**Kick-off: autonomous floor scrubber for hospital corridors**

The regional hospital authority will tender for robots that scrub and dry its corridors at night. By day a cleaner must be able to walk the same machine by a handle. We plan for 200 a year.

**Work**
- At least 2,000 m² an hour, at 1.0 m/s.
- 75 litres of clean water, and room for 75 litres of dirty.
- Suction of 17 kPa in the dirty-water tank.
- Three hours on one charge at 24 V, with an average draw of 1,200 W.

**Where it goes**
- At most 1,200 mm long, 1,000 mm wide and 1,400 mm high, in every working position.
- It turns round in a corridor 1,500 mm wide.
- At most 380 kg ready for work, because of the ward lifts.
- It climbs an 8 % ramp with full water, scrubbing gear raised.

**Docks**
The docks are already ordered. Their port gives water, data and 25 A, and is centred 450 mm above the floor. Its mating flange is 142 x 74 mm, with screws at 124 x 56 mm. The drain funnel is centred 310 mm above the floor, 125 mm to the operator's left of the port.

**Use and abuse**
- The handle takes a push of 400 N.
- Cleaners change worn scrubbing and drying parts and rinse the dirty tank without tools.
- If the drying gear catches on a door frame, nothing may bend.
- IPX4, and IEC 63327 for automatic floor machines.

**Money and shop**
The target is 21,000 euros to build, with at most 120,000 euros for all moulds together. We are a sheet-metal and welding shop with no moulding presses. Two fitters build each machine, with one 100 kg hoist.

**Design reasoning**

## What the corridors ask for

At 1.0 m/s, 2,000 m² an hour needs a path of 2,000 / 3,600 = 0.56 m. I take 650 mm, which gives 2,340 m² an hour on paper.

I budget 269 kg dry, so 344 kg with 75 litres. On the ramp that asks for 344 x 9.81 x 0.08 = 270 N, plus about 67 N of rolling drag: 337 N. The suction is the largest load of all, since 17 kPa on a tank floor of about 0.45 m² makes 7.6 kN.

Three hours at 1,200 W is 3,600 Wh. Lead-acid cells at 35 Wh/kg, used to 80 %, would weigh about 129 kg and bring the machine to 404 kg. A lithium pack of 24 V and 150 Ah would weigh 55 kg, so lithium it is. Worn to 80 %, though, that pack would last only 2.4 hours. Mine therefore starts at 150 / 0.8 = 188 Ah and weighs 69 kg. In its case of 26 litres that is 172 Wh a litre, where bare lithium iron phosphate cells hold about 300.

## Turning between two walls

A steered front wheel with 60° of lock on a 500 mm wheelbase sweeps a circle of about 1.68 m. That is too wide, and it needs a steering motor. Two driven wheels that steer by their speed difference turn about the middle of the axle. The front corner then sweeps a radius of 670 mm, a circle of 1.34 m. A bought caster carries the nose.

Each gearmotor gives 20 Nm on a 200 mm wheel, so the pair pushes with 2 x 20 / 0.1 = 400 N against 337 N. Their spring brakes hold 2 Nm each ahead of a 30:1 gearbox, or about 1,200 N at the floor. The caster is rated at 150 kg, which is enough while the centre of mass lies within 203 mm ahead of the axle, or 201 mm at the 347 kg that the check below arrives at. The first machine must be weighed.

## Three small brushes, one motor

Two discs of 335 mm would cover the path with 20 mm of overlap. They must be staggered by 120 mm, and the rear one then runs into a drive wheel. Three discs of 230 mm, with the middle one 112 mm further back, cover 650 mm and clear each other by 8 mm.

A motor on each brush does not fit. Over the outer brushes there are 121 mm up to the chassis, and 71 mm with the deck raised, while the 600 W motor stands 250 mm tall. One of a third of that power, in the same proportions, would still be about 250 x 0.69 = 173 mm tall. So one 600 W gearmotor drives the middle brush, and a toothed belt 20 mm wide drives the outer two. This also saves two motors.

The deck should weigh about 29 kg, and its two springs add about 25 N each, so some 335 N rest on the bristles. With friction of 0.4 at a radius of 90 mm this takes 12 Nm; the motor is rated at 25 Nm.

The deck hangs on four parallel links, so the brushes stay level. The 1,000 N actuator only pulls. It lifts 285 N of deck against about 134 N of springs, and leaves the deck floating at work. Brushes go on by a bayonet.

## Drying beside a wall

The blades are 760 mm wide, 55 mm more than the path on each side. On a fixed arm, the wall roller could be driven up to 26 mm into the wall when the machine steered away from it. The squeegee therefore swings 30° each way on a vertical pin near the axle, and a spring centres it.

Two star knobs clamp the beam in slots that open straight rearward. When it catches, it slides off. I estimate about 670 N in the middle and 250 N at a tip, still to be tested. The same knobs release it by hand for new blades. Six M5 hand screws hold each blade to the beam, where common screws would need a key. Their knurled heads are 20 mm across but only 4 mm high, so the support wheels swivel past with about 3 mm to spare.

## Two tanks round a dry well

The battery is 240 mm long. Behind the tanks, with the drain hose behind it again, it would push the length past 1,200 mm. I put it in a dry well through the clean tank, close to the drive axle, with the dirty tank as the roof. That tank tips 80° to the left for rinsing and opens the way to the battery.

Injection tools for tanks of this size would break the mould budget. Tanks welded from sheet cost hours of hand work and have long seams that can leak. Rotomoulded HDPE suits 200 a year. It scatters by about 1 %, so the bulkhead, the service cover and the dirty tank's fixed hinge leaves have slots.

The clean tank has 6 mm walls. The dirty tank has 8 mm, three ribs 85 mm deep in its floor, a bead on each side of its mouth and a domed lid. A gas spring limits the tilt. Its travel is 210 mm and its stroke 220 mm, so the shut tank sits on its feet and not on the spring.

## A push that reaches steel

The handle is a tube loop of 34 x 2.5 mm that slides out by 60 mm. Each leg takes half of the 400 N, and at the guide 200 x 0.86 x 275 mm = 47 Nm. Over 1,816 mm³ that is 26 MPa. A bracket bolts through the plastic housing to a steel beam. Two wings lead on to posts on the chassis girders. At its lower screw row each post sees about 134 Nm on 5,500 mm³, or 24 MPa.

## What our own shop makes

The chassis is laser-cut S235 plate, mostly 6 mm thick, welded and coated; most brackets are 3 or 5 mm sheet. The metal pieces that we make for inside the brush skirt are stainless or aluminium. The deck's links and the squeegee's arms turn in acetal bushes, which need no grease. The sensor panels are vacuum-formed ABS, and the few hooded windows are printed nylon, which needs no mould.

## Eyes, power and water

Two bought safety scanners hang under the front corners and look out about 150 mm above the floor, below the bumper's edge at 178 mm. A lidar and five cameras navigate. Either stop button opens the main contactor, and the brakes fall in.

Leads to the front run in one trunking beside the battery, so the pack lifts out once it is unplugged and its hold-down bar is off. Leads to the deck and the tipping tank have slack loops. The suction hose ends in a flared cuff, and the tank's pipe lifts out of it as the tank tilts.

## Building and servicing

The fitters start with the chassis, then add links, drives and whatever stands in the well. The clean tank comes down over that. The deck is built on the bench and hung from below, so the chassis stands on a raised track from the start. The battery, 69 kg, goes in by hoist, followed by the rear housing, the dirty tank, the bumper and the squeegee.

## Check against the brief

- **Output and speed:** met, 2,340 m² an hour at 1.0 m/s.
- **Water:** missed. The clean tank holds about 76 litres to the brim, and the dock's fill stops at about 74. One moulded 1 % small holds 3 % less, so 74 by hand and 72 from the dock. The clean tank must be moulded taller, to hold 78 litres below its switch; how much taller has to be worked out. The dirty tank's switch trips at about 75, with nothing to spare. In a tank moulded 1 % small, and so 2 % smaller in plan, it trips at about 73.5. Its float must stand higher, yet below the air shut-off; the height has to be worked out and tested.
- **Suction:** to be tested. The tank's flanks are plain and may draw in. Their sag and creep over three hours must be calculated first, and ribs moulded in if they need them.
- **Three hours:** to be tested. 188 Ah x 24 V = 4,512 Wh, which at 1,200 W gives 3.8 h when new and 3.0 h when worn to 80 %, with nothing to spare by then.
- **Size:** met. Under 1,090 mm long with the squeegee raised and swung, 824 mm over the wall rollers, and 1,251 mm high with the handle out, which leaves 149 mm for the taller tank.
- **Turning:** met, 1.34 m.
- **Mass:** to be weighed. The budget gives 269 + 78 = 347 kg with the taller tank, 33 kg under the limit.
- **Ramp:** met on torque, 400 N against 341 N with the taller tank; wheel grip is to be tested.
- **Dock:** met as drawn for the port and spout, which stand at the given heights and offset, and for the flange and its screws. A tank moulded 1 % off shifts the port by about 2 mm in height and 5 mm lengthways; the buyer must tell us whether the dock takes that. The raised squeegee reaches about 113 mm further back than the port, so its room under the dock is to be tested.
- **Handle:** met for tube and posts, with 26 MPa at most, or 78 MPa where a hole triples it, against a yield of 235 MPa; the bracket, beam, wings and their joints are to be tested. For walking by day the screen has a hold-to-run key, but how the handle steers the drives is still to be settled.
- **Work without tools:** met for changing brushes and blades and for rinsing the tank. The grip of the blades' twelve hand screws is to be tested.
- **Snagging, IPX4 and IEC 63327:** to be tested.
- **Hoist:** met for the battery, 69 kg against 100 kg. The finished machine is too heavy for it and must be rolled down from its track. So that 269 kg cannot run away, it drives down a kerbed ramp of at most 8 % with its brakes working.
- **Cost and moulds:** not costed, so neither the 21,000 euros nor the 120,000 for moulds is shown; both need prices before release. Steering without a steering gear, the single brush motor and the rotomoulded tanks serve them.

Some weak spots stay open. The wall rollers stand out beyond the 748 mm bumper, so the scanners' fields must cover their 824 mm. Raised and swung, they pass only about 2 mm under the clean tank. One moulded 1 % large takes up nearly all of that, so its sump must be raised there. A backward jerk can shed a brush, whose catches hold only about 0.8 Nm and must be made stiffer. The rear has a camera but no safety scanner, so reversing is held to 0.1 m/s. That could still pin someone against a wall, so a third scanner must guard the rear, placed clear of the squeegee. Its place has still to be worked out, as it must see past the hoses and leave the machine room to dock. The model below has neither this scanner nor the taller tank yet, nor the raised sump, the higher float and the stiffer catches; all must be in it before it is released.

design.py (build123d, millimetres) builds the pieces and their assembly, and ends with product, the parts list, where each made piece names the folder of its shop programs. Its other words: bodies: what moves as one, the first standing still; joins: how the copies of a body hold; joints: a tree, each at 0 in the pose drawn; stops: copies that meet at the end of a range; loops: pins that close a linkage; couples: gears, screws, belts and cables; rolls: how it runs on the floor; springs: their two ends; cables: drawn only; order: each copy with the way it comes from, and how far; show: about six seconds of the product at work; along: threaded on before the wire is fixed; carries: the load of its use; yearly: how many are made in a year; spec: the ratings, loads, sizes and flows of such a product; drives: what moves each axis; tools: tool points with their payload. Part 1 of 6:

FILE: design.py
"""Autonomous scrubber-drier with three disc brushes and two 75 litre tanks. x runs rearward from the drive axle; the operator's left is -y."""
import functools
import math

from build123d import *


def tan(angle):
    return math.tan(math.radians(angle))


def polar(angle, length=1):
    return Vector(math.cos(math.radians(angle)), math.sin(math.radians(angle))) * length


def at(x, y, z, way=(0, 0, 1), side=None):
    """A place whose z points that way."""
    return Location(Plane((x, y, z), x_dir=side, z_dir=way))


def grid(frame, dx, dy, z=0):
    """The four corners of a rectangle in that frame."""
    return [frame * Pos(a * dx / 2, b * dy / 2, z) for a in (-1, 1) for b in (-1, 1)]


def ring(frame, r, count, z=0, start=0):
    return [frame * Pos(polar(start + 360 * k / count, r)) * Pos(0, 0, z) for k in range(count)]


def pair(frames, dx, z=0, y=0):
    return [frame * Pos(s * dx / 2, y, z) for frame in frames for s in (-1, 1)]


def sunk(places, depth):
    return [place * Pos(0, 0, -depth) for place in places]


SIDES = (-1, 1)  # left, right
UP, DOWN, FORE, AFT = (0, 0, 1), (0, 0, -1), (-1, 0, 0), (1, 0, 0)
FLIP = Rot(180, 0, 0)
ON_TOP = (Align.CENTER, Align.CENTER, Align.MIN)
CLEAR = {3: 3.4, 4: 4.5, 5: 5.5, 6: 6.6, 8: 9}
COUNTERSUNK = {3: 6.72, 5: 11.2, 8: 17.92}
PITCH = {3: 0.5, 4: 0.7, 5: 0.8, 6: 1, 8: 1.25, 10: 1, 20: 1.5, 22: 1, 36: 1.5, 42: 1.5}  # fine from 10 on, for fittings
PILOT = 3.3  # for 4.2 mm thread-forming screws
# A rotomoulding's size scatters by 1 %, so what is screwed to its inserts has slots (length, width) or wide holes
LONG_SLOT, SHORT_SLOT, STAY_SLOT, CONSOLE_HOLE = (12, 6), (8.5, 6), (9, 7), 8

# ---------------------------------------------------------------- tanks, lid and rear housing
HALF_W, FLANK_R, FLANK_Z = 314, 16000, 620  # half width, and the flanks' slight crown
FLOOR_Z = 213  # top of the chassis plate
SEAM_Z, SEAM_RISE, SEAM_GAP = 631, 1.8, 1.5  # the tanks meet in a plane that rises rearward
UPPER = Pos(0, 0, SEAM_Z) * Rot(0, -SEAM_RISE, 0)  # all that stands on the seam is drawn in this frame
WALL, VACUUM_WALL, LID_WALL = 6, 8, 4  # rotomoulded walls; the recovery tank's bears 17 kPa
EDGE = 3  # inside radius of moulded edges; outside it is one wall more
CREASE_Y, CREASE_R, FACET_BULGE = 213, 30, 8
REAR_X, REAR_R = 310, 85
COVER_TOP = 398
WELL_X, WELL_HALF, TUNNEL_Z = (-447, 230), 197, 262  # dry well for battery and drives, at its waist
WAIST_Z, CORE_DRAFT = 410, 2  # its two cores part at the waist, and it widens from there up and down
PLATE, PLATE_R, GIRDER_Y = 6, 8, WELL_HALF - 6  # the chassis's steel; its girders stand 6 clear of the moulding
NICHE_X, ARCH_DEPTH = -512, 55  # room behind the two sensor panels
TANK_END, BULKHEAD_X, HOUSING_X = 141, 148, 149
HOUSING_TOP, HOUSING_KNEE, HOUSING_LEAN, HOUSING_REAR = 436, 225, 20, REAR_X + 2
HOUSING_CORNER, HOUSING_R = HOUSING_REAR - (HOUSING_TOP - HOUSING_KNEE) * tan(HOUSING_LEAN), REAR_R + 8
# Rows of the tanks' noses: height, x of the front, x of the crease to the flank.
SOLUTION_ROWS = [(100, -574, -432), (680, -623, -480)]
RECOVERY_ROWS = [(-20, -616, -481), (105, -586, -445), (235, -533, -388), (370, -458, -305)]
# The solution tank's underside: over the corner covers, on the chassis, round the wheel, and its two sumps.
UNDERSIDE = [(-700, COVER_TOP), (-420, COVER_TOP, 38), (-356, FLOOR_Z, 22), (72, FLOOR_Z, 80), (104, 138, 16), (205, 138, 90), (330, 215), (330, 50), (-700, 50)]
# The scoop in the flanks: corners and their radii at its rim and at its floor.
SCOOP_Y, SCOOP_TURN_X, SCOOP_R = 300, 214, 100
SCOOP_RIM = [(SCOOP_TURN_X, 868), (-112, 868, 150), (-178, 625, 300), (-70, 340, 80), (SCOOP_TURN_X, 340)]
SCOOP_FLOOR = [(SCOOP_TURN_X, 765), (-16, 765, 60), (-70, 625, 120), (0, 442, 35), (SCOOP_TURN_X, 442)]
# Rows of the lid: x, half width, crown, foot of the shoulder, kink at its top.
LID_ROWS = [(-500, 262, 334, 230, 24), (-450, 284, 369, 248, 22), (-400, 299, 392, 268, 19), (-340, 307, 405, 294, 14), (-270, 310, 414, 322, 7),
            (-180, 310, 424, 343, 0), (-90, 310, 432, 351, 0), (0, 310, 439, 356, 0), (90, 310, 444, 359, 0), (180, 310, 447, 361, 0), (270, 310, 448, 361, 0)]
LID_NOSE = [(-461, 66), (-476, 92), (-476, 208), (-428, 258), (-338, 330), (200, 330)]
LID_SEAM = [(-520, 348), (-355, 284, 16), (-292, 330, 90), (200, 361)]
LID_GAP, LID_CROWN_R = 5, 3000
RIM_SLOPE = math.degrees(math.atan2(LID_SEAM[3][1] - LID_SEAM[2][1], LID_SEAM[3][0] - LID_SEAM[2][0]))
MOUTH = Pos(LID_SEAM[2][0], 0, LID_SEAM[2][1]) * Rot(0, -RIM_SLOPE, 0) * Pos(222, 0, 0)  # the recovery tank's opening
MOUTH_SIZE, GASKET_W, GASKET_T = (330, 400, 50), 14, 7
MOUTH_CUT, MOUTH_SWEEP = Pos(MOUTH.position) * Pos(0, 0, 12), 32  # it is routed while the tank stands on its sump
GUTTER, GUTTER_SIZE = Pos(-380, -162, SEAM_GAP) * Rot(0, SEAM_RISE + 0.4, 0), (492, 40)  # in its floor, falling to the drain
SUMP_Z, DRAIN_X = -14, 94  # the gutter's flat end
# Against the vacuum: three ribs in its floor, a bead each side of its mouth, and a dome under the lid
RIB_Y, RIB_NOSE, RIB_W, RIB_H, RIB_DRAFT = (-228, -42, 186), -518, 34, 85, 4
BEAD_Y, BEAD_W, BEAD_DEPTH, DOME_D, DOME_H = 238, 28, 36, 310, 28
HATCH, HATCH_SIZE = at(HOUSING_X, 0, 162, FORE, (0, -1, 0)), (390, 370, 16)  # the rear housing's front is open down to its floor
SERVICE, SERVICE_SIZE, SERVICE_SCREWS = at(HOUSING_REAR, 0, 100, AFT, (0, 1, 0)), (270, 126, 20), (300, 158)  # its service opening
SERVICE_T, SERVICE_GAP, SERVICE_SEAL = 2, 2, 3  # the cover bears on inserts that stand proud, and squeezes its foam by a third
DUCT, DUCT_SIZE = at(174, 0, SEAM_GAP, DOWN, AFT), (108, HATCH_SIZE[0], 12)  # and so is its floor over the well, for the wings, the cables and the fan's air
HATCH_SEAL, SLOT_SEAL = (1.5, 202, 214, 366), (6, 228, 238, 282)  # free thickness, inner and outer half width, top: behind the bulkhead, and before it
SLANT = Pos(HOUSING_REAR, 0, HOUSING_KNEE) * Rot(0, -HOUSING_LEAN, 0) * at(0, 0, 0, AFT, (0, 1, 0))  # its leaning back
# Every insert is set hot into a blind pocket, which the wall closes round as a boss, so that none goes through; with holders in the mould they would be moulded in
INSERT_SIZE, KNURL = {5: (8, 14), 6: (9, 16), 8: (11, 20)}, 0.4  # pocket's diameter, insert's length; its knurls are so much larger than the pocket
BOSS_ROOT, BOSS_GATHER = 1, {WALL: 0.4, VACUUM_WALL: 0.5}  # the melt fills the corner at a boss's foot, and in the tanks gathers thicker on the pins

# Hinges.
LEAF, KNUCKLE, HINGE_PIN = 2 * SEAM_GAP, 4.5, 5
TANK_HINGE_Y, TANK_SWING, LID_SWING = -HALF_W, 80, 125
TANK_HINGES = [UPPER * Pos(x, TANK_HINGE_Y, 0) for x in (-266, 20)]
TANK_HINGE_HOLES = ([(-38, 50), (38, 50)], [(-16, 40), (16, 40)])  # fixed leaf, moving leaf
TANK_HINGE_SLIDE = 8  # the fixed leaves' slots lie along the pin, and take up the scatter of both tanks
LID_RIDGE_Y = 105
LID_HINGES = [UPPER * at(TANK_END + LEAF / 2, s * LID_RIDGE_Y, 443, FORE, (0, 1, 0)) for s in SIDES]
LID_PIN, LID_KNUCKLE = -5.5, 6  # the pin lies behind the leaves
LID_HINGE_HOLES = ([(-13, 114), (-13, 146)], [(13, 24), (13, 52)])
RESTS = [UPPER * Pos(x, 255, -SEAM_GAP) for x in (-375, 60)]
# The lid's two lanyards lie in its gap, outside the gasket: their eyes on the tank, then on the lid
EYE_T, EYE_L, LANYARD_LEG = 1, 18, 206
LANYARD_EYES = [UPPER * MOUTH * Pos(-20, s * y, z) * turn for y, z, turn in ((281, 0, Location()), (259, LID_GAP * polar(RIM_SLOPE).X, FLIP)) for s in SIDES]
# The tank's gas spring stands across the front of the well: its pins on the chassis and on the tank as (y, z)
STAY_X, STAY_ENDS = -432, (Vector(70, -247), Vector(-150, -24))
STAY_OPEN = Vector(TANK_HINGE_Y, 0) + (STAY_ENDS[1] - Vector(TANK_HINGE_Y, 0)).rotate(Axis.Z, TANK_SWING)
STAY_RUN = STAY_ENDS[1] - STAY_ENDS[0]
STAY_EXTENDED = (STAY_OPEN - STAY_ENDS[0]).length
STAY_TRAVEL = STAY_EXTENDED - STAY_RUN.length
# Its stroke is longer than that travel, so that the shut tank always sits on its rest feet
STAY_STROKE, STAY_GLAND, STAY_NECK = 220, (28, 43), 30
STAY = UPPER * at(STAY_X, STAY_ENDS[0].X, STAY_ENDS[0].Y, (0, STAY_RUN.X, STAY_RUN.Y), AFT)

# ---------------------------------------------------------------- sensor panels
PANEL_HALF, PANEL_WALL, PANEL_DEPTH, PANEL_DRAFT = 157, 3.5, 14, 4
FORMED = 0.05  # what sits on a formed wall allows for its thickness running over
LOWER_LEAN, UPPER_LEAN = 4.8, 12
LOWER_PANEL = Pos(-617, 0, 613) * Rot(0, -LOWER_LEAN, 0) * at(0, 0, 0, FORE, (0, -1, 0))
UPPER_PANEL = Pos(-619, 0, 0) * Rot(0, UPPER_LEAN, 0) * at(0, 0, 0, FORE, (0, -1, 0))
LOWER_SPAN, UPPER_FOOT = (-400, -3.5), 2.5
ARCH_TOP, ARCH_RADII = 272, (438, 358, 28)  # the upper panel: its sides, its crown, the corners between
SHEET, BEND_R, STOUT, THICK = 3, 3, 5, 8  # steel of frames and brackets; stout ones bend at their own thickness
WEB = -PANEL_WALL - SHEET  # the back of the steel behind a panel
HOODS = [LOWER_PANEL * Pos(0, -186), UPPER * UPPER_PANEL * Pos(0, 208)]
CAMERA, CAMERA_SCREWS, HOOD_SCREWS = (90, 25, 14), 45, 106
SLOT = [(-116, -52, 3.5), (116, -52, 3.5), (90, -15, 3.5), (-90, -15, 3.5)]
FUNNEL_DEPTH, FUNNEL_WALL, FUNNEL_LAND = 28, 3.5, 2  # a straight land at its rim and in its throat keeps both edges blunt
SPOT_BASE, SPOT_TILT = UPPER * UPPER_PANEL * Pos(0, 131), 17
SPOT = SPOT_BASE * Rot(SPOT_TILT, 0, 0) * Pos(0, 0, 16)
SPOT_RING, SPOT_D, SPOT_SUNK, SPOT_HOLE = 84, 52, 12, 60
LIDAR = at(-552, 0, 518)
LIGHT_Z, LIGHT_H, LIGHT_ENDS = 378, 19, (171, -447)  # its ends: y on the front, x on the flank
# The corners of the right cover's flare; its rear end runs out in a ramp
FLARE = [(-576, 195, 185), (-567, 292, 185), (-562, 298, 185), (-418, 334, 185), (-411, 332, 185), (-376, 296, 185), (-376, 230, 185), (-582, 195, 250), (-567, 292, 250), (-562, 298, 250), (-418, 334, 250), (-411, 332, 250), (-376, 296, 250),
         (-589, 200, 338), (-566, 228, 316), (-436, 296, 314), (-436, 230, 314)]
COVER = at(-520, 260, FLOOR_Z, (-0.6, 0.8, 0), (-0.8, -0.6, 0))  # it leaves its tool along z
COVER_OUTLINE = [(107.5, 0.5), (120, COVER_TOP - FLOOR_Z - 2), (-103, COVER_TOP - FLOOR_Z - 2, 32), (-155, 0.5)]
COVER_SUNK, COVER_WALL, COVER_FACE, SPACER_L = 3, 3.1, 2.8, 30
COVER_SCREWS, EAR_DEPTH = pair([LOWER_PANEL], 354, -COVER_FACE, -259), COVER_FACE + COVER_WALL + SPACER_L
SKIRT_SCREW = at(-442, 328, 239, (-1, 4, 0), (-4, -1, 0))
COVER_HOLES = [(COVER_SCREWS[0], CLEAR[5]), (SKIRT_SCREW, CLEAR[5]), (at(-594, 190, LIGHT_Z, FORE), 8)]  # the last is for the light strip's lead
COLUMN_HALF, SHELF_BACK = 140, -515.5

# Side camera pods: the left one's face, its rim, and the outline of its plate.
POD_FACE = at(204, -334, 323, (-0.34, -0.94, -0.02), (0.85, -0.316, 0.42))
POD, POD_RIM, POD_DRAFTS = UPPER * POD_FACE, [(-30, -67), (30, -77), (34, 50), (-21, 78)], (12, -8, 12, 12)
POD_PLATE = [(-21, -57, 5), (21, -66, 5), (25, 45, 5), (-13, 67, 5)]
POD_SCREWS, POD_T, POD_LIP = [(-13, -51), (10, -56), (16, 43), (-6, 55)], 3, 0.6

# ---------------------------------------------------------------- console and handle
HANDLE_LEAN, HANDLE_Y, HANDLE_D, HANDLE_WALL, HANDLE_R, HANDLE_LEG = 29, 147, 34, 2.5, 55, 350
HANDLE = UPPER * Pos(252, 0, 544) * Rot(0, -HANDLE_LEAN, 0)  # the middle of the grip; the legs run along -z
HANDLE_TRAVEL, GUIDE_TOP, GUIDE_L, GUIDE_D = 60, 215, 45, 44
HANDLE_PINS = (GUIDE_TOP - 3, GUIDE_TOP + GUIDE_L + HANDLE_TRAVEL + 3)
GUIDES = [HANDLE * Pos(0, s * HANDLE_Y, -GUIDE_TOP - GUIDE_L) * Rot(0, 0, -90 * s) for s in SIDES]
CONSOLE_X, CONSOLE_WALL = 155, 3
CONSOLE_DECK = [(CONSOLE_X, 398), (CONSOLE_X, 451), (266, 473), (266, 398)]
CONSOLE_FRONT = [(160, 320), (160, 447), (120, 480)]
CONSOLE_HUMP, CONSOLE_HALF = [(238, 351), (249, 506), (264, 523), (291, 523), (367, 386), (352, 372)], 110
SCREEN = UPPER * at(329, 0, 454.5, (137, 0, 76), (0, 1, 0))  # it faces the operator
SCREEN_BODY, BEACON_SCREWS = (174, 104, 22), 70
BEACON_FOOT = [(0, 14), (42, 14), (42, 17), (38, 17), (38, 20)]  # the dome's rim in its base
CONSOLE_SLOPE = Vector(*CONSOLE_DECK[2]) - Vector(*CONSOLE_DECK[1])
BEACON = UPPER * Pos(CONSOLE_X, 0, CONSOLE_DECK[1][1]) * at(0, 0, 0, (-CONSOLE_SLOPE.Y, 0, CONSOLE_SLOPE.X), (0, 1, 0)) * Pos(0, -67)
SHOULDER_AXIS = UPPER * Pos(HOUSING_CORNER - HOUSING_R * tan(45 - HOUSING_LEAN / 2), 0, HOUSING_TOP - HOUSING_R) * Rot(0, 15, 0)
CONSOLE_WAY = UPPER * SLANT * Pos(0, 158)  # for the leads of screen and beacon
STOPS, KEY_SWITCH = [UPPER * SLANT * Pos(s * 195, 140) for s in SIDES], UPPER * SERVICE * Pos(182, 20)
HANDLE_SEAT, HANDLE_SEAT_H, WING_Y = SLANT * Pos(0, 82), 74, GIRDER_Y - PLATE - STOUT  # the handle's bracket bolts through the wall to a steel beam on two wings
HOSE_X, HOSE_Y, HOSE_D, HOSE_Z = 345, -207, 42, (330, 900)
LAP_X, LAP_Z = (163, 208), (-24, -74)  # four screws join each wing to a girder's post
SERVICE_FACE = UPPER * SERVICE * Pos(0, 0, SERVICE_GAP + SERVICE_T)
REAR_CAMERA, CASE_FAN, CASE_FAN_SIZE, CASE_FAN_HOLES = SERVICE_FACE * Pos(-55, 25), SERVICE_FACE * Pos(65, 0), 80, 94  # on the service cover

# ---------------------------------------------------------------- chassis and wheels
UNDER_Z = FLOOR_Z - PLATE
RAIL_Y, RAIL_Z, RAIL_X = 300, 175, (-362, -50)
BUMPER_X, BUMPER_CORNER_Y, BUMPER_R, BUMPER_FLARE = -620, 322, 115, 13  # the rubber's face
RUBBER_T, BAR_T, BUMPER_Z, BUMPER_SIDE, RAIL_SIDE, RAIL_D = 10, 5, 178, 129, 155, 20


def bumper_corner(inset):
    """Where the bumper's front and its right side would meet, so far inside the rubber's face."""
    return Vector(BUMPER_X + inset, BUMPER_CORNER_Y - inset * tan(45 - BUMPER_FLARE / 2))


LUG_REACH = 18  # from the bumper's bar to its four screws
LUG_CORNER = bumper_corner(RUBBER_T + BAR_T + LUG_REACH)
BUMPER_LUGS = [at(p.X, s * p.Y, UNDER_Z, DOWN, (out.X, s * out.Y, 0)) for s in SIDES
               for p, out in ((Vector(LUG_CORNER.X, 150), polar(180)), (LUG_CORNER + polar(BUMPER_FLARE, 165), polar(90 + BUMPER_FLARE)))]
WHEEL_D, WHEEL_W, WHEEL_Y, RIM_D = 200, 52, 257, 160
CHEEK_Y, SHAFT_D, DRIVE_PILOT, DRIVE_HOLES = 244, 20, 50, (82, 60)
AXLES = [at(0, s * CHEEK_Y, WHEEL_D / 2, (0, s, 0), (-s, 0, 0)) for s in SIDES]  # the gearboxes' faces
HUBS = sunk(AXLES, CHEEK_Y - WHEEL_Y)
AXLE_BEAM_X, AXLE_BEAM_H = -75, 45
HUB_L, CAP_D, CAP_T, KEY = 47, 38, 6, (6, 6, 25)  # DIN 6885 key for a 20 mm shaft
CASTER, CASTER_D, CASTER_W, CASTER_TRAIL, CASTER_HOLES = Pos(-501, 0, 128), 100, 40, 35, (80, 60)  # plate 105 x 80
SCANNERS = [at(-479, s * 272, UNDER_Z) for s in SIDES]

# ---------------------------------------------------------------- brush deck
BRUSH_D, BRUSH_X, BRUSH_Y, STAGGER = 230, -277, 210, 112  # 650 mm path; the middle brush stands back to clear the others
SPINDLES = [Pos(BRUSH_X, -BRUSH_Y), Pos(BRUSH_X, BRUSH_Y), Pos(BRUSH_X + STAGGER, 0)]
DECK_Z, DECK_T, DECK_R, DECK_LIFT = 86, 8, 119, 50
DECK_RIM, SKIRT_T, BAND_T, GUARD_Z, GUARD_T = 3, 3, 1, 48, 2
PULLEY_Z, PULLEY_H, PULLEY_D, PULLEY_TEETH, BELT_W = 40, 36, 100.5, 40, 20  # HTD 8M
PULLEY_BOSS, PULLEY_FLANGE, FLANGE_T, LAND, FLANGE_SEAT, FLANGE_BOLTS = 72, 110, 2, 22, 60, 38
GROOVE_W, GROOVE_DEPTH, GROOVE_TIP, BELT_T = 5.2, 3.6, 0.8, 2.4
LAND_Z = PULLEY_H - FLANGE_T - LAND
# The tension roller presses on the back of the slack span, so that the belt is 1256 long and wraps 115 degrees (13 teeth) of the driving pulley; its slot gives 7 mm of belt either way
IDLER, IDLER_D, IDLER_H, BELT_TAKE_UP = Pos(-187, -84, DECK_Z - DECK_T), 60, 25, 16
DRIVER_T, DRIVER_D, DRIVER_BOLTS, LOBE, CLAW_PLAY, CATCH = 4, 104, 28, 44, 0.6, 0.7
BEARING, BEARING_Z = (17, 35, 10), (40, 66)  # 6003
STUB_D, STUB_T, STUB_PILOT, STUB_BOLTS, STUB_TOP, STUB_TAP = 72, 5, 22, 29, 11, 10
MOTOR_OFFSET, MOTOR_HOLES = -80, (150, 96)  # the brush motor stands ahead of its output
LINK, LINK_W, LINK_DROP, LINK_Y, LINK_X, LINK_Z = 195, 22, 12, 95, -110, (150, 190)  # parallel links
LINK_END = polar(180 + LINK_DROP, LINK)
LINK_ROOTS = [at(LINK_X, s * LINK_Y, z, (0, s, 0), (LINK_END.X, 0, LINK_END.Y)) for s in SIDES for z in LINK_Z]
LINK_TIPS = [root * Pos(LINK, 0) for root in LINK_ROOTS]
DECK_BRACKETS = [Pos(LINK_X + LINK_END.X, s * LINK_Y, DECK_Z) * Rot(0, 0, 90 - 90 * s) for s in SIDES]
SHOULDER, BUSH_D, BUSH_GAP, BUSH_FLANGE = 8, 12, 0.2, 1  # every pivot is a 10 mm shoulder screw in a flanged bush
BUSH_PRESS, BUSH_PLAY = 0.09, 0.18  # the bore closes by the first when the bush is pressed in
STAY_PINS = [UPPER * at(STAY_X + SHOULDER / 2, end.X, end.Y, FORE, (0, -1, 0)) for end in STAY_ENDS]
STAY_FEET = [STAY_PINS[1] * at(x, SEAM_GAP - STAY_ENDS[1].Y - STOUT, -26, (0, -1, 0)) for x in (32, -15, -62)]
SPRING_RODS = [Pos(-366, s * 100, DECK_Z) for s in SIDES]
ROD_D, ROD_L = 14, 140
DECK_SPRING = dict(wire=2, outer=27, active_coils=12, free_length=150, fitted_length=UNDER_Z - DECK_Z)
GUARD_POSTS = [Pos(x, y, DECK_Z - DECK_T) for x, y in ((BRUSH_X, -300), (BRUSH_X, 300), (-378, -68), (-378, 68), (-75, 0))]
NOZZLE = Pos(-352, -45, DECK_Z)
SOLENOID = Pos(-190, 155, DECK_Z)
SOLENOID_TAILS = [at(17, 0, 13, AFT), *[Pos(-27, y, 11) for y in (18, 0, -18)]]

# ---------------------------------------------------------------- squeegee
LIFT_PIVOT, ARM_TOP, ARM_HALF, ARM_T, ARM_DROP = (0, 152), 170, 26, STOUT, 32  # lift arm
ARM_PIVOTS = [at(LIFT_PIVOT[0], s * ARM_HALF, LIFT_PIVOT[1], (0, s, 0), AFT) for s in SIDES]
SWING, SWING_X, SWING_Z, SWING_PIN, POST_R, POST_D, SPRING_X = 30, 30, 112, 20, 55, 16, 68
BOSS_D, BOSS_NECK, BOSS_L, BOSS_BORE = 32, 28, 69, 22
BOSS_Z = SWING_Z + BUSH_FLANGE
ROCK_X, ROCK_Z, ROCK_HOLE, ROCK_HOLE_L, ROCK_STOP_Y = 274, 80, 21, 10, 27
ROCK = 2 * math.degrees(math.asin((ROCK_HOLE - POST_D) / 4 / ROCK_STOP_Y))
ROCK_AXIS = at(ROCK_X, 0, ROCK_Z, FORE, (0, -1, 0))
# The rock pin runs in two bushes in a block. The block swivels on two screws in the swing arm, and two tilt screws set the blades' pitch
BLOCK_W, BLOCK_H, TILT_ARM = 80, 40, 20
BLOCK_L = BOSS_L - 0.5  # it is sawn, and keeps end play on the welded pin
TRUNNION_X = ROCK_X - BUSH_FLANGE - BLOCK_L / 2
TILT_SCREWS = [Pos(TRUNNION_X + s * TILT_ARM, 0, SWING_Z) for s in SIDES]
# Raised, the squeegee would fall to one side with 5 Nm x sin(swing); this spring draws it to the middle with 8 Nm x sin(swing) and more
ANCHOR_D, ANCHOR_L, ANCHOR_EYE, CENTRING_WIRE = 6, 20, 16, 2.1
ANCHORS = [Pos(SWING_X + 75, 0, BOSS_Z), Pos(SWING_X + 170, 0, SWING_Z - STOUT)]
CENTRING_ENDS = [(anchor * Pos(-s * (ANCHOR_D + CENTRING_WIRE) / 2, 0, ANCHOR_EYE)).position for s, anchor in zip(SIDES, ANCHORS)]
CENTRING_SPRING = dict(wire=CENTRING_WIRE, outer=15, active_coils=23, free_length=72, fitted_length=round((CENTRING_ENDS[1] - CENTRING_ENDS[0]).length, 2))
ARM_SPRING = dict(wire=3, outer=40, active_coils=2.5, free_length=51, fitted_length=UNDER_Z - ARM_TOP)
SQUEEGEE_STROKE, RUN_ON = 35, 10  # each actuator's stroke is its lift and this run-on below a level floor; its end switches lie at both ends
BEAM_Z, BEAM_HALF, BLADE_HALF = (25, 50), 376, 380
BEAM_FRONT, BEAM_REAR = (295, 584), (350, 488)  # x in the middle, radius
BLADE_T, STRAP_T, STRAP_TOP, STRAP_SCREW_Z, STRAP_SAG = 3, 1.5, 49, 39, 0.08  # the hand screws' heads bridge the front strap's hollow
STRAP_FOOT = {BEAM_FRONT: 18, BEAM_REAR: 31}  # the blades fold rearward, so the front strap may reach lower
# The squeegee is drawn as its blades first touch. Weight and spring then lay their lips over by this much, until the support wheels bear; the tilt screws make that even from tip to tip
BLADE_FLARE = 4
PORT, PORT_D, PORT_L = Pos(322, 0, 33), 38, 70  # for a hose of 38 mm bore
ROLLERS, ROLLER_D, ROLLER_H = [Pos(141, s * 362, BEAM_Z[1] + THICK) for s in SIDES], 100, 23
ROLLER_RISE, ROLLER_PIN = 9, 12  # raised and swung, the rollers pass under the tank
SUPPORT_TOP, SUPPORT_REACH, SUPPORT_D, SUPPORT_TRAIL, SUPPORT_H = 88, 76, 50, 16, 70


def beam_arc(face, y, z=0, out=0):
    """The place on the beam's front or rear face at y, with its z pointing out of that face."""
    (x, r), way = face, -1 if face == BEAM_FRONT else 1
    normal = polar(math.degrees(math.asin(y / r)))
    return at(x - r + r * normal.X, y, z, normal * way, UP) * Pos(0, 0, out)


def beam_top(y):
    """The place in the middle of the beam's top at y, with its x square to the beam."""
    front, rear = (beam_arc(face, y).position.X for face in (BEAM_FRONT, BEAM_REAR))
    return Pos((front + rear) / 2, y, BEAM_Z[1]) * Rot(0, 0, math.degrees(math.asin(2 * y / (BEAM_FRONT[1] + BEAM_REAR[1]))))


STRAP_Y = {BEAM_FRONT: (-322, -170, -60, 60, 170, 322), BEAM_REAR: (-346, -258, -100, 100, 258, 346)}
SUPPORT_Y, KNOB_Y = 75, 220
SUPPORT_W, SUPPORT_T, SUPPORT_TOE, SUPPORT_SCREW_X, SUPPORT_RISER, SUPPORT_SCREWS = 42, 4, 6, 18, 40, 20  # each bracket stands on the beam's rear half
SUPPORTS = [beam_top(s * SUPPORT_Y) for s in SIDES]
SUPPORT_STEMS = [place * Pos(SUPPORT_REACH, 0, SUPPORT_H + BLADE_FLARE - place.position.Z) for place in SUPPORTS]
KNOBS = [beam_top(s * KNOB_Y) * Pos(0, 0, 5) for s in SIDES]

# ---------------------------------------------------------------- in the well
GANTRY_X, GANTRY_HALF, GANTRY_FOOT = (-400, -185), 133, 172
FRAME_X, FRAME_Y, FRAME_TOP, FUSE_Z = 103, (-40, 168), 556, 575
CLEVIS_W, CLEVIS_GAP, CLEVIS_PIN, CLEVIS_HOLES, PIN_D = 45, 30, 34, 26, 10
ACTUATOR_L, ACTUATOR_BODY, FLOAT = 242, 160, 18  # pin to pin as brushes or blades touch the floor; its case; its rod's free travel
DECK_CLEVISES = [Pos(-362, 0, DECK_Z), Pos(-362, 0, DECK_Z + 2 * CLEVIS_PIN + ACTUATOR_L) * FLIP]
GANTRY_TOP, ARM_CLEVIS_X = DECK_CLEVISES[1].position.Z + STOUT, 150
ARM_ACTUATOR_LEAN = math.degrees(math.asin((ARM_CLEVIS_X - FRAME_X - CLEVIS_PIN) / ACTUATOR_L))
ARM_CLEVISES = [Pos(ARM_CLEVIS_X, 0, ARM_TOP), at(FRAME_X, 0, ARM_TOP + CLEVIS_PIN + polar(ARM_ACTUATOR_LEAN, ACTUATOR_L).X, AFT, DOWN)]
CLEVISES = DECK_CLEVISES + ARM_CLEVISES
PINS = [Pos((clevis * Pos(0, 0, CLEVIS_PIN)).position) * at(0, -CLEVIS_GAP / 2 - SHEET, 0, (0, -1, 0), AFT) for clevis in CLEVISES]
ACTUATORS = [Pos((DECK_CLEVISES[1] * Pos(0, 0, CLEVIS_PIN)).position), Pos((ARM_CLEVISES[1] * Pos(0, 0, CLEVIS_PIN)).position) * Rot(0, -ARM_ACTUATOR_LEAN, 0)]
BATTERY, BATTERY_SIZE, TIE_Y, TIE_L = Pos(-45, 0, FLOOR_Z), (240, 300, 365), 161, 395
TIES = [BATTERY * Pos(0, s * TIE_Y, -PLATE) for s in SIDES]
LOOM_HOLES = [Pos(x, y, UNDER_Z) for x, y in ((-418, -165), (-418, 165))]
GIRDER_X, GIRDER_H, CROSS_GIRDER_X = (-441, 80), 140, -179
POST_X, POST_TOP = (150, 223), 626  # each girder rises at its rear to a post for the handle
TRUNK, TRUNK_SIZE, TRUNK_WALL = at(-50, GIRDER_Y - PLATE, 440, (0, -1, 0), AFT), (220, 120, 15), 1.2  # the loom passes the battery in this trunking
TRUNK_SCREWS = pair([TRUNK], 160, TRUNK_WALL)
PUMP, PUMP_INLET, PUMP_OUTLET, PUMP_THREAD = at(86, 104, UNDER_Z, DOWN, (0, -1, 0)), at(18, -24, 18, (0, -1, 0)), at(43, 24, 10, (0, 1, 0)), 12
FILTER_D, FILTER_REACH, FILTER_DROP = 40, 28, 34  # it hangs on the pump's inlet, clear of the raised squeegee's arm and centring spring
FILTER, FILTER_NUT = Pos((PUMP * PUMP_INLET * Pos(0, 0, FILTER_REACH)).position), at(1 - FILTER_REACH, 0, 0, FORE)
TANK_BOSS, TANK_BOSS_T = 28, 3  # every tank fitting screws into a welded M20 boss: its hole, its flange


def on_well(s, x, z):
    """The face of a boss in the left or right wall of the well, below its waist."""
    return at(x, s * (WELL_HALF + (WAIST_Z - z) * tan(CORE_DRAFT)), z, (0, -s, -tan(CORE_DRAFT)), AFT) * Pos(0, 0, TANK_BOSS_T)


OUTLET = on_well(1, 172, UNDER_Z - 18)
FILTER_TAIL = at(OUTLET.position.X - FILTER.position.X, 7, 0, (0, 1, 0))  # its elbow looks at the tank's valve
BALANCE = [on_well(s, 222, 202) for s in SIDES]  # a hose joins the two sumps
LOW_SWITCH = on_well(-1, 185, 260)  # 7 litres are left
HIGH_Z = 608  # the dock's inlet valve shuts here, a litre short of 75
HIGH_SWITCH = at(WELL_X[1] + (HIGH_Z - WAIST_Z) * tan(CORE_DRAFT), -140, HIGH_Z, (-1, 0, tan(CORE_DRAFT))) * Pos(0, 0, TANK_BOSS_T)
DRAIN_CAPS, DRAIN_BOSS = [at(148, s * 254, UNDERSIDE[4][1] - TANK_BOSS_T, DOWN) for s in SIDES], 48  # each sump drains and is flushed through its floor
SIGHTS = [at(REAR_X + TANK_BOSS_T, 175, z, AFT, (0, side, 0)) for z, side in ((395, 1), (605, -1))]
FILLER, DOCK = at(REAR_X, 100, 602, AFT, (0, 1, 0)), at(REAR_X, -20, 450, AFT, (0, 1, 0))
DOCK_SPIGOT = 16  # the dock port seals on its face, and its spigot stands clear in the tank's hole
FILLER_MOUTH = at(0, 38, 42, (0, 1, 0))  # it looks up, above the level of 75 litres
WASTE_VALVE, WASTE_TEE = at(REAR_X, -145, 392, AFT, (0, 1, 0)), 40  # its tee is the foot of the drain hose
CORD_GRIP, CORD_GRIP_T, DOCK_LEAD = Pos(204, 96, FLOOR_Z), 3, 12
CLIPS = [at(REAR_X, HOSE_Y, 420, AFT, (0, 1, 0)), UPPER * at(HOUSING_REAR, HOSE_Y, 62, AFT, (0, 1, 0))]
TURBINE_XY = (-255, 48)
TURBINE, TURBINE_LUGS, MOUNT_H = UPPER * at(*TURBINE_XY, SEAM_GAP, DOWN, (0, 1, 0)), 90, 15
EXHAUST_R, EXHAUST_TURN, EXHAUST_Z, EXHAUST_L, EXHAUST_WALL = 150, 202, 70, 283, 2  # the turbine's outlet blows down a tube and out through the chassis's opening
EXHAUST = TURBINE * Pos(polar(EXHAUST_TURN, EXHAUST_R)) * Pos(0, 0, EXHAUST_Z)
CUFF_L = 26  # a bellows closes this gap, and follows the tank's floor
EXHAUST_TUBE = Pos(EXHAUST.position) * Pos(0, 0, -CUFF_L - EXHAUST_L)
PIPE_D, PIPE_WALL, PIPE_L, SPIGOT_L, PIPE_SOCKET, PIPE_GROOVE = 40, 2.5, 280, 40, 40.3, 10
AIR_PIPE, INLET_PIPE, DRAIN = UPPER * Pos(*TURBINE_XY, -5), UPPER * Pos(104, -97, SEAM_GAP - SPIGOT_L), UPPER * Pos(DRAIN_X, GUTTER.position.Y, SUMP_Z - SPIGOT_L)
# The suction hose ends in a cuff on the rear frame. The inlet pipe slides into its flared sleeve, and lifts out of it as the tank tilts.
SUCTION_CUFF = Pos(INLET_PIPE.position.X, INLET_PIPE.position.Y, FRAME_TOP + STOUT)
CUFF_NECK, CUFF_COLLAR, CUFF_FLARE, CUFF_SOCKET = 44, 50, 30, (-25, -8)
CUFF_GRIP, CUFF_LAP, CUFF_MOUTH = 38.5, 10, 56  # the sleeve seals round the pipe, however high the tank sits
FULL_SWITCH, FULL_LEVEL = UPPER * at(-362, -104, SEAM_GAP - TANK_BOSS_T, DOWN), 220  # its float stands at 75 litres
# The air's intake looks down beside the top of its pipe; a ball rises in the cage under it, and shuts it before the water gets there.
INTAKE_X, INTAKE_D, CAGE_D, BALL_D, BALL_LIFT = 62, 35, 58, 50, 30
BALL_SEATED = -math.sqrt(BALL_D**2 - INTAKE_D**2) / 2
BALL = AIR_PIPE * Pos(INTAKE_X, 0, PIPE_L + BALL_SEATED - BALL_LIFT)
BULKHEAD = UPPER * at(BULKHEAD_X, 0, 0, AFT, (0, 1, 0))  # the electronics plate's rear face
BOARD, BOARD_SIZE, BOARD_HOLES, BOARD_POST = BULKHEAD * Pos(-100, 100), (150, 100, 1.6), (140, 90), 9
# The first pin of each of its sockets. The inlet is a Mini-Fit Jr. and all others are Micro-Fit, so that the supply's plug fits nowhere else.
SOCKETS = {"24V IN": (-64, 24), **{name: (13 * k - 52, 4) for k, name in enumerate(("CONVERTER", "SAFETY", "SCREEN", "LEFT", "RIGHT", "SPOT", "BEACON", "LIDAR", "FAN"))}, "LAMP CONTROL": (42, -38)}
EAR, TAIL = 4, 16  # the flange of a bought box, the length of every hose tail
# Bought boxes: place, then length, width and height.
BOXES = {
    "Traction controller": (at(-292, -GANTRY_HALF, 310, (0, -1, 0), AFT), (170, 120, 50)),
    "Cleaning controller": (at(-292, GANTRY_HALF, 310, (0, 1, 0), FORE), (170, 120, 50)),
    "Charger": (at(FRAME_X, 102, 362, AFT, UP), (180, 108, 62)),
    "Main contactor": (at(FRAME_X, 104, 505, AFT, (0, 1, 0)), (56, 44, 54)),
    "Main fuse": (at(FRAME_X + 23, 22, FUSE_Z, UP, (0, 1, 0)), (70, 32, 30)),  # its lid looks up, and lies open when the tank is tilted
    "Pump": (PUMP, (100, 48, 52)),
    "Computer": (BULKHEAD * Pos(80, 235), (190, 130, 62)),
    "Safety controller": (BULKHEAD * Pos(-100, 245), (150, 100, 70)),
    "Converter": (BULKHEAD * Pos(122, 95), (100, 60, 36)),
    "Modem": (BULKHEAD * Pos(22, 95), (70, 60, 26)),
}


def ears(*names):
    """The screw places of those boxes."""
    return [place for name in names for place in pair([BOXES[name][0]], BOXES[name][1][0] + 14, EAR)]


PLATE_BOXES = ("Computer", "Safety controller", "Converter", "Modem")


def base_holes(name):
    """The two tapped holes in the base of a box on the bulkhead."""
    return pair([FLIP], BOXES[name][1][0] - 20)


def behind(where, thickness):
    """The places of nuts behind a plate of that thickness."""
    return [place * FLIP for place in sunk(where, thickness)]


def mirrored(place):
    """The twin of a place, on the machine's other side."""
    plane = Plane(place)
    return at(*(v * s for v, s in zip(plane.origin, (1, -1, 1))), [v * s for v, s in zip(plane.z_dir, (1, -1, 1))], [v * s for v, s in zip(plane.x_dir, (-1, 1, -1))])


PODS = [POD, mirrored(POD)]
POD_CABLE = POD * Pos(0, 14, -CAMERA[2] - POD_T)
COVERS, SKIRT_SCREWS = [mirrored(COVER), COVER], [mirrored(SKIRT_SCREW), SKIRT_SCREW]
COLUMN_FEET = [Pos(-548, s * 100, FLOOR_Z + SHEET) for s in SIDES]
PANEL_SCREWS = pair([LOWER_PANEL], 70, 0, -371)
FUNNEL_NUTS, SHELF_NUTS = (pair([LOWER_PANEL * Pos(0, y) * FLIP], apart, SHEET - WEB) for y, apart in ((-66, 168), (-122, 76)))
WASHER_T, WIDE_WASHER_T, TANK_FOOT_HOLE = 1.6, 4, 15  # the wide holes take up the moulding's scatter
LARGE_WASHER_T, CONSOLE_SAG = 2, 0.35  # the console's front washers bridge the hollow of the housing's shoulder
CONSOLE_FEET = [SHOULDER_AXIS * Pos(0, s * 115, HOUSING_R - WALL - CONSOLE_SAG) * FLIP for s in SIDES] + pair([UPPER * SLANT * FLIP], 150, WALL, -154)
TANK_FEET = [at(x, s * 255, UNDER_Z, DOWN) for x in (-310, -160) for s in SIDES]

# Every screw, stud, nut and washer by its use: its kind, the body that it goes with, and its places.
SCREWS = {
    "drive": ("Screw M8x20", "frame", [p for axle in AXLES for p in grid(axle, *DRIVE_HOLES, PLATE)]),
    "left hub": ("Countersunk M8x20", "left wheel", sunk(HUBS[:1], -HUB_L - CAP_T)),
    "right hub": ("Countersunk M8x20", "right wheel", sunk(HUBS[1:], -HUB_L - CAP_T)),
    "caster": ("Screw M8x12", "frame", grid(CASTER * FLIP, *CASTER_HOLES, 3)),
    "scanner": ("Screw M5x12", "frame", [p for place in SCANNERS for p in ring(place, 26, 3, PLATE)]),
    "bumper": ("Screw M6x12", "frame", sunk(BUMPER_LUGS, -PLATE)),
    "gantry": ("Screw M6x12", "frame", grid(Pos(sum(GANTRY_X) / 2, 0, FLOOR_Z), 185, 316, STOUT)),
    "rear frame": ("Screw M6x12", "frame", [Pos(128, y, FLOOR_Z + STOUT) for y in (50, 138)]),
    "cord grip": ("Screw M5x8", "frame", [CORD_GRIP * Pos(0, 0, CORD_GRIP_T)]),
    "tie nut": ("Jam nut M8", "frame", sunk(TIES, -PLATE - SHEET)),
    "upper clevis": ("Screw M5x8", "frame", pair([DECK_CLEVISES[1], ARM_CLEVISES[1]], CLEVIS_HOLES, SHEET)),
    "deck clevis": ("Screw M5x12", "deck", pair(DECK_CLEVISES[:1], CLEVIS_HOLES, SHEET)),
    "arm clevis": ("Screw M5x8", "lift arm", pair(ARM_CLEVISES[:1], CLEVIS_HOLES, SHEET)),
    "link root": ("Shoulder screw", "frame", sunk(LINK_ROOTS, -SHOULDER)),
    "link tip": ("Shoulder screw", "deck", sunk(LINK_TIPS, -SHOULDER)),
    "arm pivot": ("Shoulder screw", "lift arm", sunk(ARM_PIVOTS, -SHOULDER)),
    "trunnion": ("Screw M8x16", "swing arm", [at(TRUNNION_X, s * (BLOCK_W / 2 + STOUT), ROCK_Z, (0, s, 0)) for s in SIDES]),
    "tilt": ("Tilt screw", "swing arm", sunk(TILT_SCREWS, SWING_Z - ROCK_Z - BLOCK_H / 2 - 25)),
    "stay foot": ("Shoulder screw", "frame", sunk(STAY_PINS[:1], -SHOULDER)),
    "stay head": ("Shoulder screw", "recovery tank", sunk(STAY_PINS[1:], -SHOULDER)),

    "root nut": ("Jam nut M8", "frame", behind(LINK_ROOTS, PLATE)),
    "tip nut": ("Jam nut M8", "deck", behind(LINK_TIPS, STOUT)),
    "arm nut": ("Jam nut M8", "lift arm", behind(ARM_PIVOTS, ARM_T)),
    "tilt nut": ("Jam nut M8", "swing arm", TILT_SCREWS),
    "stay nut": ("Jam nut M8", "recovery tank", behind(STAY_PINS[1:], STOUT)),
    "stay bracket": ("Screw M6x16", "recovery tank", STAY_FEET),
    "tank lanyard": ("Screw M5x12", "recovery tank", sunk(LANYARD_EYES[:2], -EYE_T)),
    "lid lanyard": ("Screw M5x12", "lid", sunk(LANYARD_EYES[2:], -EYE_T)),
    "deck bracket": ("Screw M6x12", "deck", pair(DECK_BRACKETS, 24, 5, 25)),
    "brush motor": ("Screw M8x20", "deck", grid(SPINDLES[2] * Pos(-30, 0, DECK_Z - DECK_T) * FLIP, *MOTOR_HOLES)),
    "stub": ("Cap screw M5x12", "deck", [p for place in SPINDLES[:2] for p in ring(place, STUB_BOLTS, 4, DECK_Z + STUB_T, 45)]),
    "spring rod": ("Screw M8x20", "deck", [rod * Pos(0, 0, -DECK_T) * FLIP for rod in SPRING_RODS]),
    "guard": ("Screw M5x8", "deck", [post * Pos(0, 0, GUARD_Z - GUARD_T - DECK_Z + DECK_T) * FLIP for post in GUARD_POSTS]),
    "solenoid": ("Screw M5x12", "deck", pair([SOLENOID * Rot(0, 0, 90)], 48, EAR)),
    "idler washer": ("Washer M8", "deck", [IDLER * Pos(0, 0, DECK_T)]),
    "idler": ("Screw M8x20", "deck", [IDLER * Pos(0, 0, DECK_T + WASHER_T)]),
    **{f"{name} flange": ("Countersunk M3x8", f"{name} brush", ring(place, FLANGE_BOLTS, 3, PULLEY_Z + PULLEY_H, 60)) for name, place in zip(("left", "right"), SPINDLES)},
    **{f"{name} driver": ("Screw M5x12", f"{name} brush", ring(place * Pos(0, 0, PULLEY_Z) * FLIP, DRIVER_BOLTS, 3, DRIVER_T)) for name, place in zip(("left", "right", "middle"), SPINDLES)},
    "pulley": ("Countersunk M8x20", "middle brush", [SPINDLES[2] * Pos(0, 0, PULLEY_Z - CAP_T) * FLIP]),
    "front strap": ("Hand screw", "squeegee", [beam_arc(BEAM_FRONT, y, STRAP_SCREW_Z, BLADE_T + STRAP_T + STRAP_SAG) for y in STRAP_Y[BEAM_FRONT]]),
    "rear strap": ("Hand screw", "squeegee", [beam_arc(BEAM_REAR, y, STRAP_SCREW_Z, BLADE_T + STRAP_T) for y in STRAP_Y[BEAM_REAR]]),
    "roller plate": ("Screw M5x16", "squeegee", [beam_top(s * y) * Pos(0, 0, THICK) for s in SIDES for y in (300, 362)]),
    "support": ("Screw M5x12", "squeegee", [place * Pos(SUPPORT_SCREW_X, s * SUPPORT_SCREWS / 2, SUPPORT_T) for place in SUPPORTS for s in SIDES]),
    "roller": ("Screw M8x40", "squeegee", sunk(ROLLERS, -ROLLER_RISE - ROLLER_H + 2.9)),
    "gantry box": ("Screw M5x10", "frame", ears("Traction controller", "Cleaning controller")),
    "frame box": ("Screw M5x10", "frame", ears("Charger", "Main contactor", "Main fuse")),
    "pump": ("Screw M5x10", "frame", ears("Pump")),
    "plate box": ("Screw M5x12", "frame", [BOXES[name][0] * place for name in PLATE_BOXES for place in sunk(base_holes(name), -SHEET)]),
    "board": ("Screw M3x6", "frame", grid(BOARD, *BOARD_HOLES, BOARD_POST + BOARD_SIZE[2])),
    "column": ("Screw M6x10", "frame", COLUMN_FEET),
    "lower panel": ("Screw M5x12", "frame", sunk(PANEL_SCREWS, -FORMED)),
    "panel nut": ("Nut M5", "frame", behind(PANEL_SCREWS, -WEB)),
    "cover nut": ("Nut M5", "frame", behind(COVER_SCREWS, COVER_WALL + SPACER_L + SHEET)),
    "lower hood": ("Tapping screw", "frame", pair([HOODS[0] * FLIP], HOOD_SCREWS, -WEB)),
    "lower camera": ("Screw M3x6", "frame", pair([HOODS[0] * FLIP], CAMERA_SCREWS, -WEB)),
    "upper hood": ("Tapping screw", "recovery tank", pair([HOODS[1] * FLIP], HOOD_SCREWS, -WEB)),
    "upper camera": ("Screw M3x6", "recovery tank", pair([HOODS[1] * FLIP], CAMERA_SCREWS, -WEB)),
    "bezel": ("Tapping screw", "recovery tank", pair([SPOT_BASE * FLIP], 70, -WEB, -12)),
    "column stud": ("Stud M4x12", "frame", sunk(FUNNEL_NUTS + SHELF_NUTS, 2 * SHEET)),
    "funnel": ("Lock nut M4", "frame", FUNNEL_NUTS),
    "shelf": ("Lock nut M4", "frame", SHELF_NUTS),
    "lidar": ("Screw M4x8", "frame", pair([LIDAR * FLIP], 40, SHEET)),
    "cover face": ("Screw M5x8", "frame", sunk(COVER_SCREWS, -2 * FORMED)),
    "cover foot": ("Screw M5x8", "frame", sunk(SKIRT_SCREWS, -3 * FORMED)),
    "tank washer": ("Wide washer M8", "frame", TANK_FEET),
    "solution tank": ("Screw M8x20", "frame", sunk(TANK_FEET, -WIDE_WASHER_T)),
    "waste valve": ("Screw M5x12", "frame", pair([WASTE_VALVE], 40, EAR)),
    "trunking": ("Screw M5x8", "frame", TRUNK_SCREWS),
    "dock": ("Screw M5x12", "frame", grid(DOCK, 124, 56, EAR)),
    "tank clip": ("Screw M5x12", "frame", sunk(CLIPS[:1], -EAR)),
    "housing clip": ("Screw M5x12", "frame", sunk(CLIPS[1:], -EAR)),
    "wing": ("Screw M8x12", "frame", [UPPER * at(x, s * WING_Y, z, (0, -s, 0)) for s in SIDES for x in LAP_X for z in LAP_Z]),
    "rear camera": ("Screw M3x6", "frame", pair([REAR_CAMERA * FLIP], CAMERA_SCREWS, SERVICE_T)),
    "case fan": ("Screw M5x12", "frame", grid(CASE_FAN, CASE_FAN_HOLES, CASE_FAN_HOLES, EAR)),
    "case fan nut": ("Nut M5", "frame", behind(grid(CASE_FAN, CASE_FAN_HOLES, CASE_FAN_HOLES), SERVICE_T)),
    "service": ("Screw M5x12", "frame", [UPPER * SERVICE * Pos(k * SERVICE_SCREWS[0] / 2, s * SERVICE_SCREWS[1] / 2, SERVICE_GAP + SERVICE_T) for k in (-1, 0, 1) for s in SIDES]),
    "housing": ("Screw M5x12", "frame", [BULKHEAD * Pos(y, z, -SHEET) * FLIP for y, z in [(s * 260, z) for s in SIDES for z in (45, 185, 325)] + [(-70, 378), (150, 378)]]),  # the upper two lie clear of the lid's hinges as the tank tilts
    "handle bracket": ("Screw M6x20", "frame", grid(UPPER * HANDLE_SEAT, 212, 54, STOUT)),
    "console washer": ("Large washer M5", "frame", CONSOLE_FEET),
    "console": ("Screw M5x16", "frame", sunk(CONSOLE_FEET[:2], -LARGE_WASHER_T)),
    "console back": ("Screw M5x16", "frame", sunk(CONSOLE_FEET[2:], -LARGE_WASHER_T)),
    "screen": ("Screw M5x12", "frame", grid(SCREEN, 188, 118, EAR)),
    "beacon": ("Screw M5x12", "frame", pair([BEACON], BEACON_SCREWS, EAR)),
    "pod plate": ("Small tapping screw", "frame", [p for x, y in POD_SCREWS for p in (POD * Pos(x, y, 0), mirrored(POD * Pos(x, y, 0)))]),
    "hinge foot": ("Countersunk M5x12", "frame", [hinge * Pos(x, y, LEAF / 2) for hinge in TANK_HINGES for x, y in TANK_HINGE_HOLES[0]]),
    "hinge leaf": ("Countersunk M5x12", "recovery tank", [hinge * Pos(x, y, -LEAF / 2) * FLIP for hinge in TANK_HINGES for x, y in TANK_HINGE_HOLES[1]]),
    "lid strap": ("Countersunk M5x12", "recovery tank", [hinge * Pos(x, y, -LEAF / 2) * FLIP for hinge in LID_HINGES for x, y in LID_HINGE_HOLES[0]]),
    "lid leaf": ("Countersunk M5x12", "lid", [hinge * Pos(x, y, -LEAF / 2) * FLIP for hinge in LID_HINGES for x, y in LID_HINGE_HOLES[1]]),
    "sensor bracket": ("Screw M5x12", "recovery tank", [UPPER * at(-526, s * 95, SEAM_GAP - SHEET, DOWN) for s in SIDES]),
    "turbine": ("Screw M6x10", "recovery tank", ring(TURBINE, TURBINE_LUGS, 3, MOUNT_H + EAR)),
}


def places(*uses):
    return [place for use in uses for place in SCREWS[use][2]]


# Inserts by the moulding that they sit in: thread, and the screws that go into them with the thickness that these clamp.
INSERT_USES = {
    "Solution tank": [(8, "solution tank", PLATE + WIDE_WASHER_T), (5, "hinge foot", LEAF), (5, "dock", EAR), (5, "waste valve", EAR), (5, "tank clip", EAR)],
    "Recovery tank": [(5, "hinge leaf", LEAF), (5, "lid strap", LEAF), (5, "sensor bracket", SHEET), (6, "turbine", MOUNT_H + EAR), (6, "stay bracket", STOUT), (5, "tank lanyard", EYE_T)],
    "Lid": [(5, "lid leaf", LEAF), (5, "lid lanyard", EYE_T)],
    "Rear housing": [(5, "housing", SHEET), (5, "service", SERVICE_T), (5, "housing clip", EAR)],
    "Console": [(5, "console", LARGE_WASHER_T + CONSOLE_SAG + WALL), (5, "console back", LARGE_WASHER_T + WALL), (5, "screen", EAR), (5, "beacon", EAR)],
}
INSERTS = [(host, d, place) for host, uses in INSERT_USES.items() for d, use, grip in uses for place in sunk(places(use), grip)] + [("Solution tank", 5, place) for place in RESTS]
BOSSES = {"Solution tank": [OUTLET, LOW_SWITCH, *BALANCE, *SIGHTS, HIGH_SWITCH], "Recovery tank": [FULL_SWITCH]}
# Round holes in the mouldings: place on the outer face, and diameter.
PORTS = {
    "Solution tank": [(DOCK, DOCK_SPIGOT + 4), (FILLER, PIPE_D), *[(place, DRAIN_BOSS) for place in sunk(DRAIN_CAPS, TANK_BOSS_T)]],
    "Recovery tank": [(TURBINE, PIPE_D), *[(pipe * Pos(0, 0, SPIGOT_L) * FLIP, PIPE_D) for pipe in (INLET_PIPE, DRAIN)]],
    "Rear housing": [*[(place, 22.3) for place in (*STOPS, KEY_SWITCH)],
                     *[(place, CLEAR[6]) for place in sunk(places("handle bracket"), STOUT)],
                     *[(place, CONSOLE_HOLE) for place in behind(CONSOLE_FEET, WALL)], (CONSOLE_WAY, 20),
                     *[(place, 2.3) for place in sunk(places("pod plate"), POD_T)]],
    "Console": [(CONSOLE_WAY * FLIP, 20), (BEACON, 12)],
}


# ---------------------------------------------------------------- modelling helpers
def outline(corners, grow=0):
    """A flat face through corners (x, y) or (x, y, radius), grown all round."""
    with BuildSketch() as face:
        Polygon(*[c[:2] for c in corners], align=None)
        for x, y, r in (c for c in corners if len(c) > 2 and c[2]):
            fillet(face.vertices().sort_by_distance((x, y, 0))[0], r)
        if grow:
            offset(amount=grow, kind=Kind.INTERSECTION)
    shape = face.face()
    return shape if shape.normal_at().Z > 0 else -shape


def slab(corners, z0, z1, grow=0):
    """An outline (x, y) raised from z0 to z1."""
    return Solid.extrude(Pos(0, 0, z0) * outline(corners, grow), (0, 0, z1 - z0))


def across(corners, y0, y1, grow=0):
    """A side outline (x, z) carried across from y0 to y1."""
    return Solid.extrude(Plane.XZ.offset(-y0) * outline(corners, grow), (0, y1 - y0, 0))


def lengthwise(corners, x0, x1, grow=0):
    """A section (y, z) carried along from x0 to x1."""
    return Solid.extrude(Plane.YZ.offset(x0) * outline(corners, grow), (x1 - x0, 0, 0))


def block(x0, x1, y0, y1, z0, z1):
    return Solid.make_box(x1 - x0, y1 - y0, z1 - z0, Plane((x0, y0, z0)))


def rod(d, z0, z1, place=Location()):
    return place * Solid.make_cylinder(d / 2, z1 - z0, Plane((0, 0, z0)))


def turned(profile):
    """A profile of (diameter, z) revolved about z."""
    return Solid.revolve(Plane.XZ * outline([(c[0] / 2, *c[1:]) for c in profile]), 360, Axis.Z)


def rounded(length, width, r):
    return [(a * length / 2, b * width / 2, r) for a, b in ((-1, -1), (1, -1), (1, 1), (-1, 1))]


def both(half):
    """The corners of one half, then those of its mirror image in y."""
    return [*half, *[(c[0], -c[1], *c[2:]) for c in reversed(half) if c[1]]]
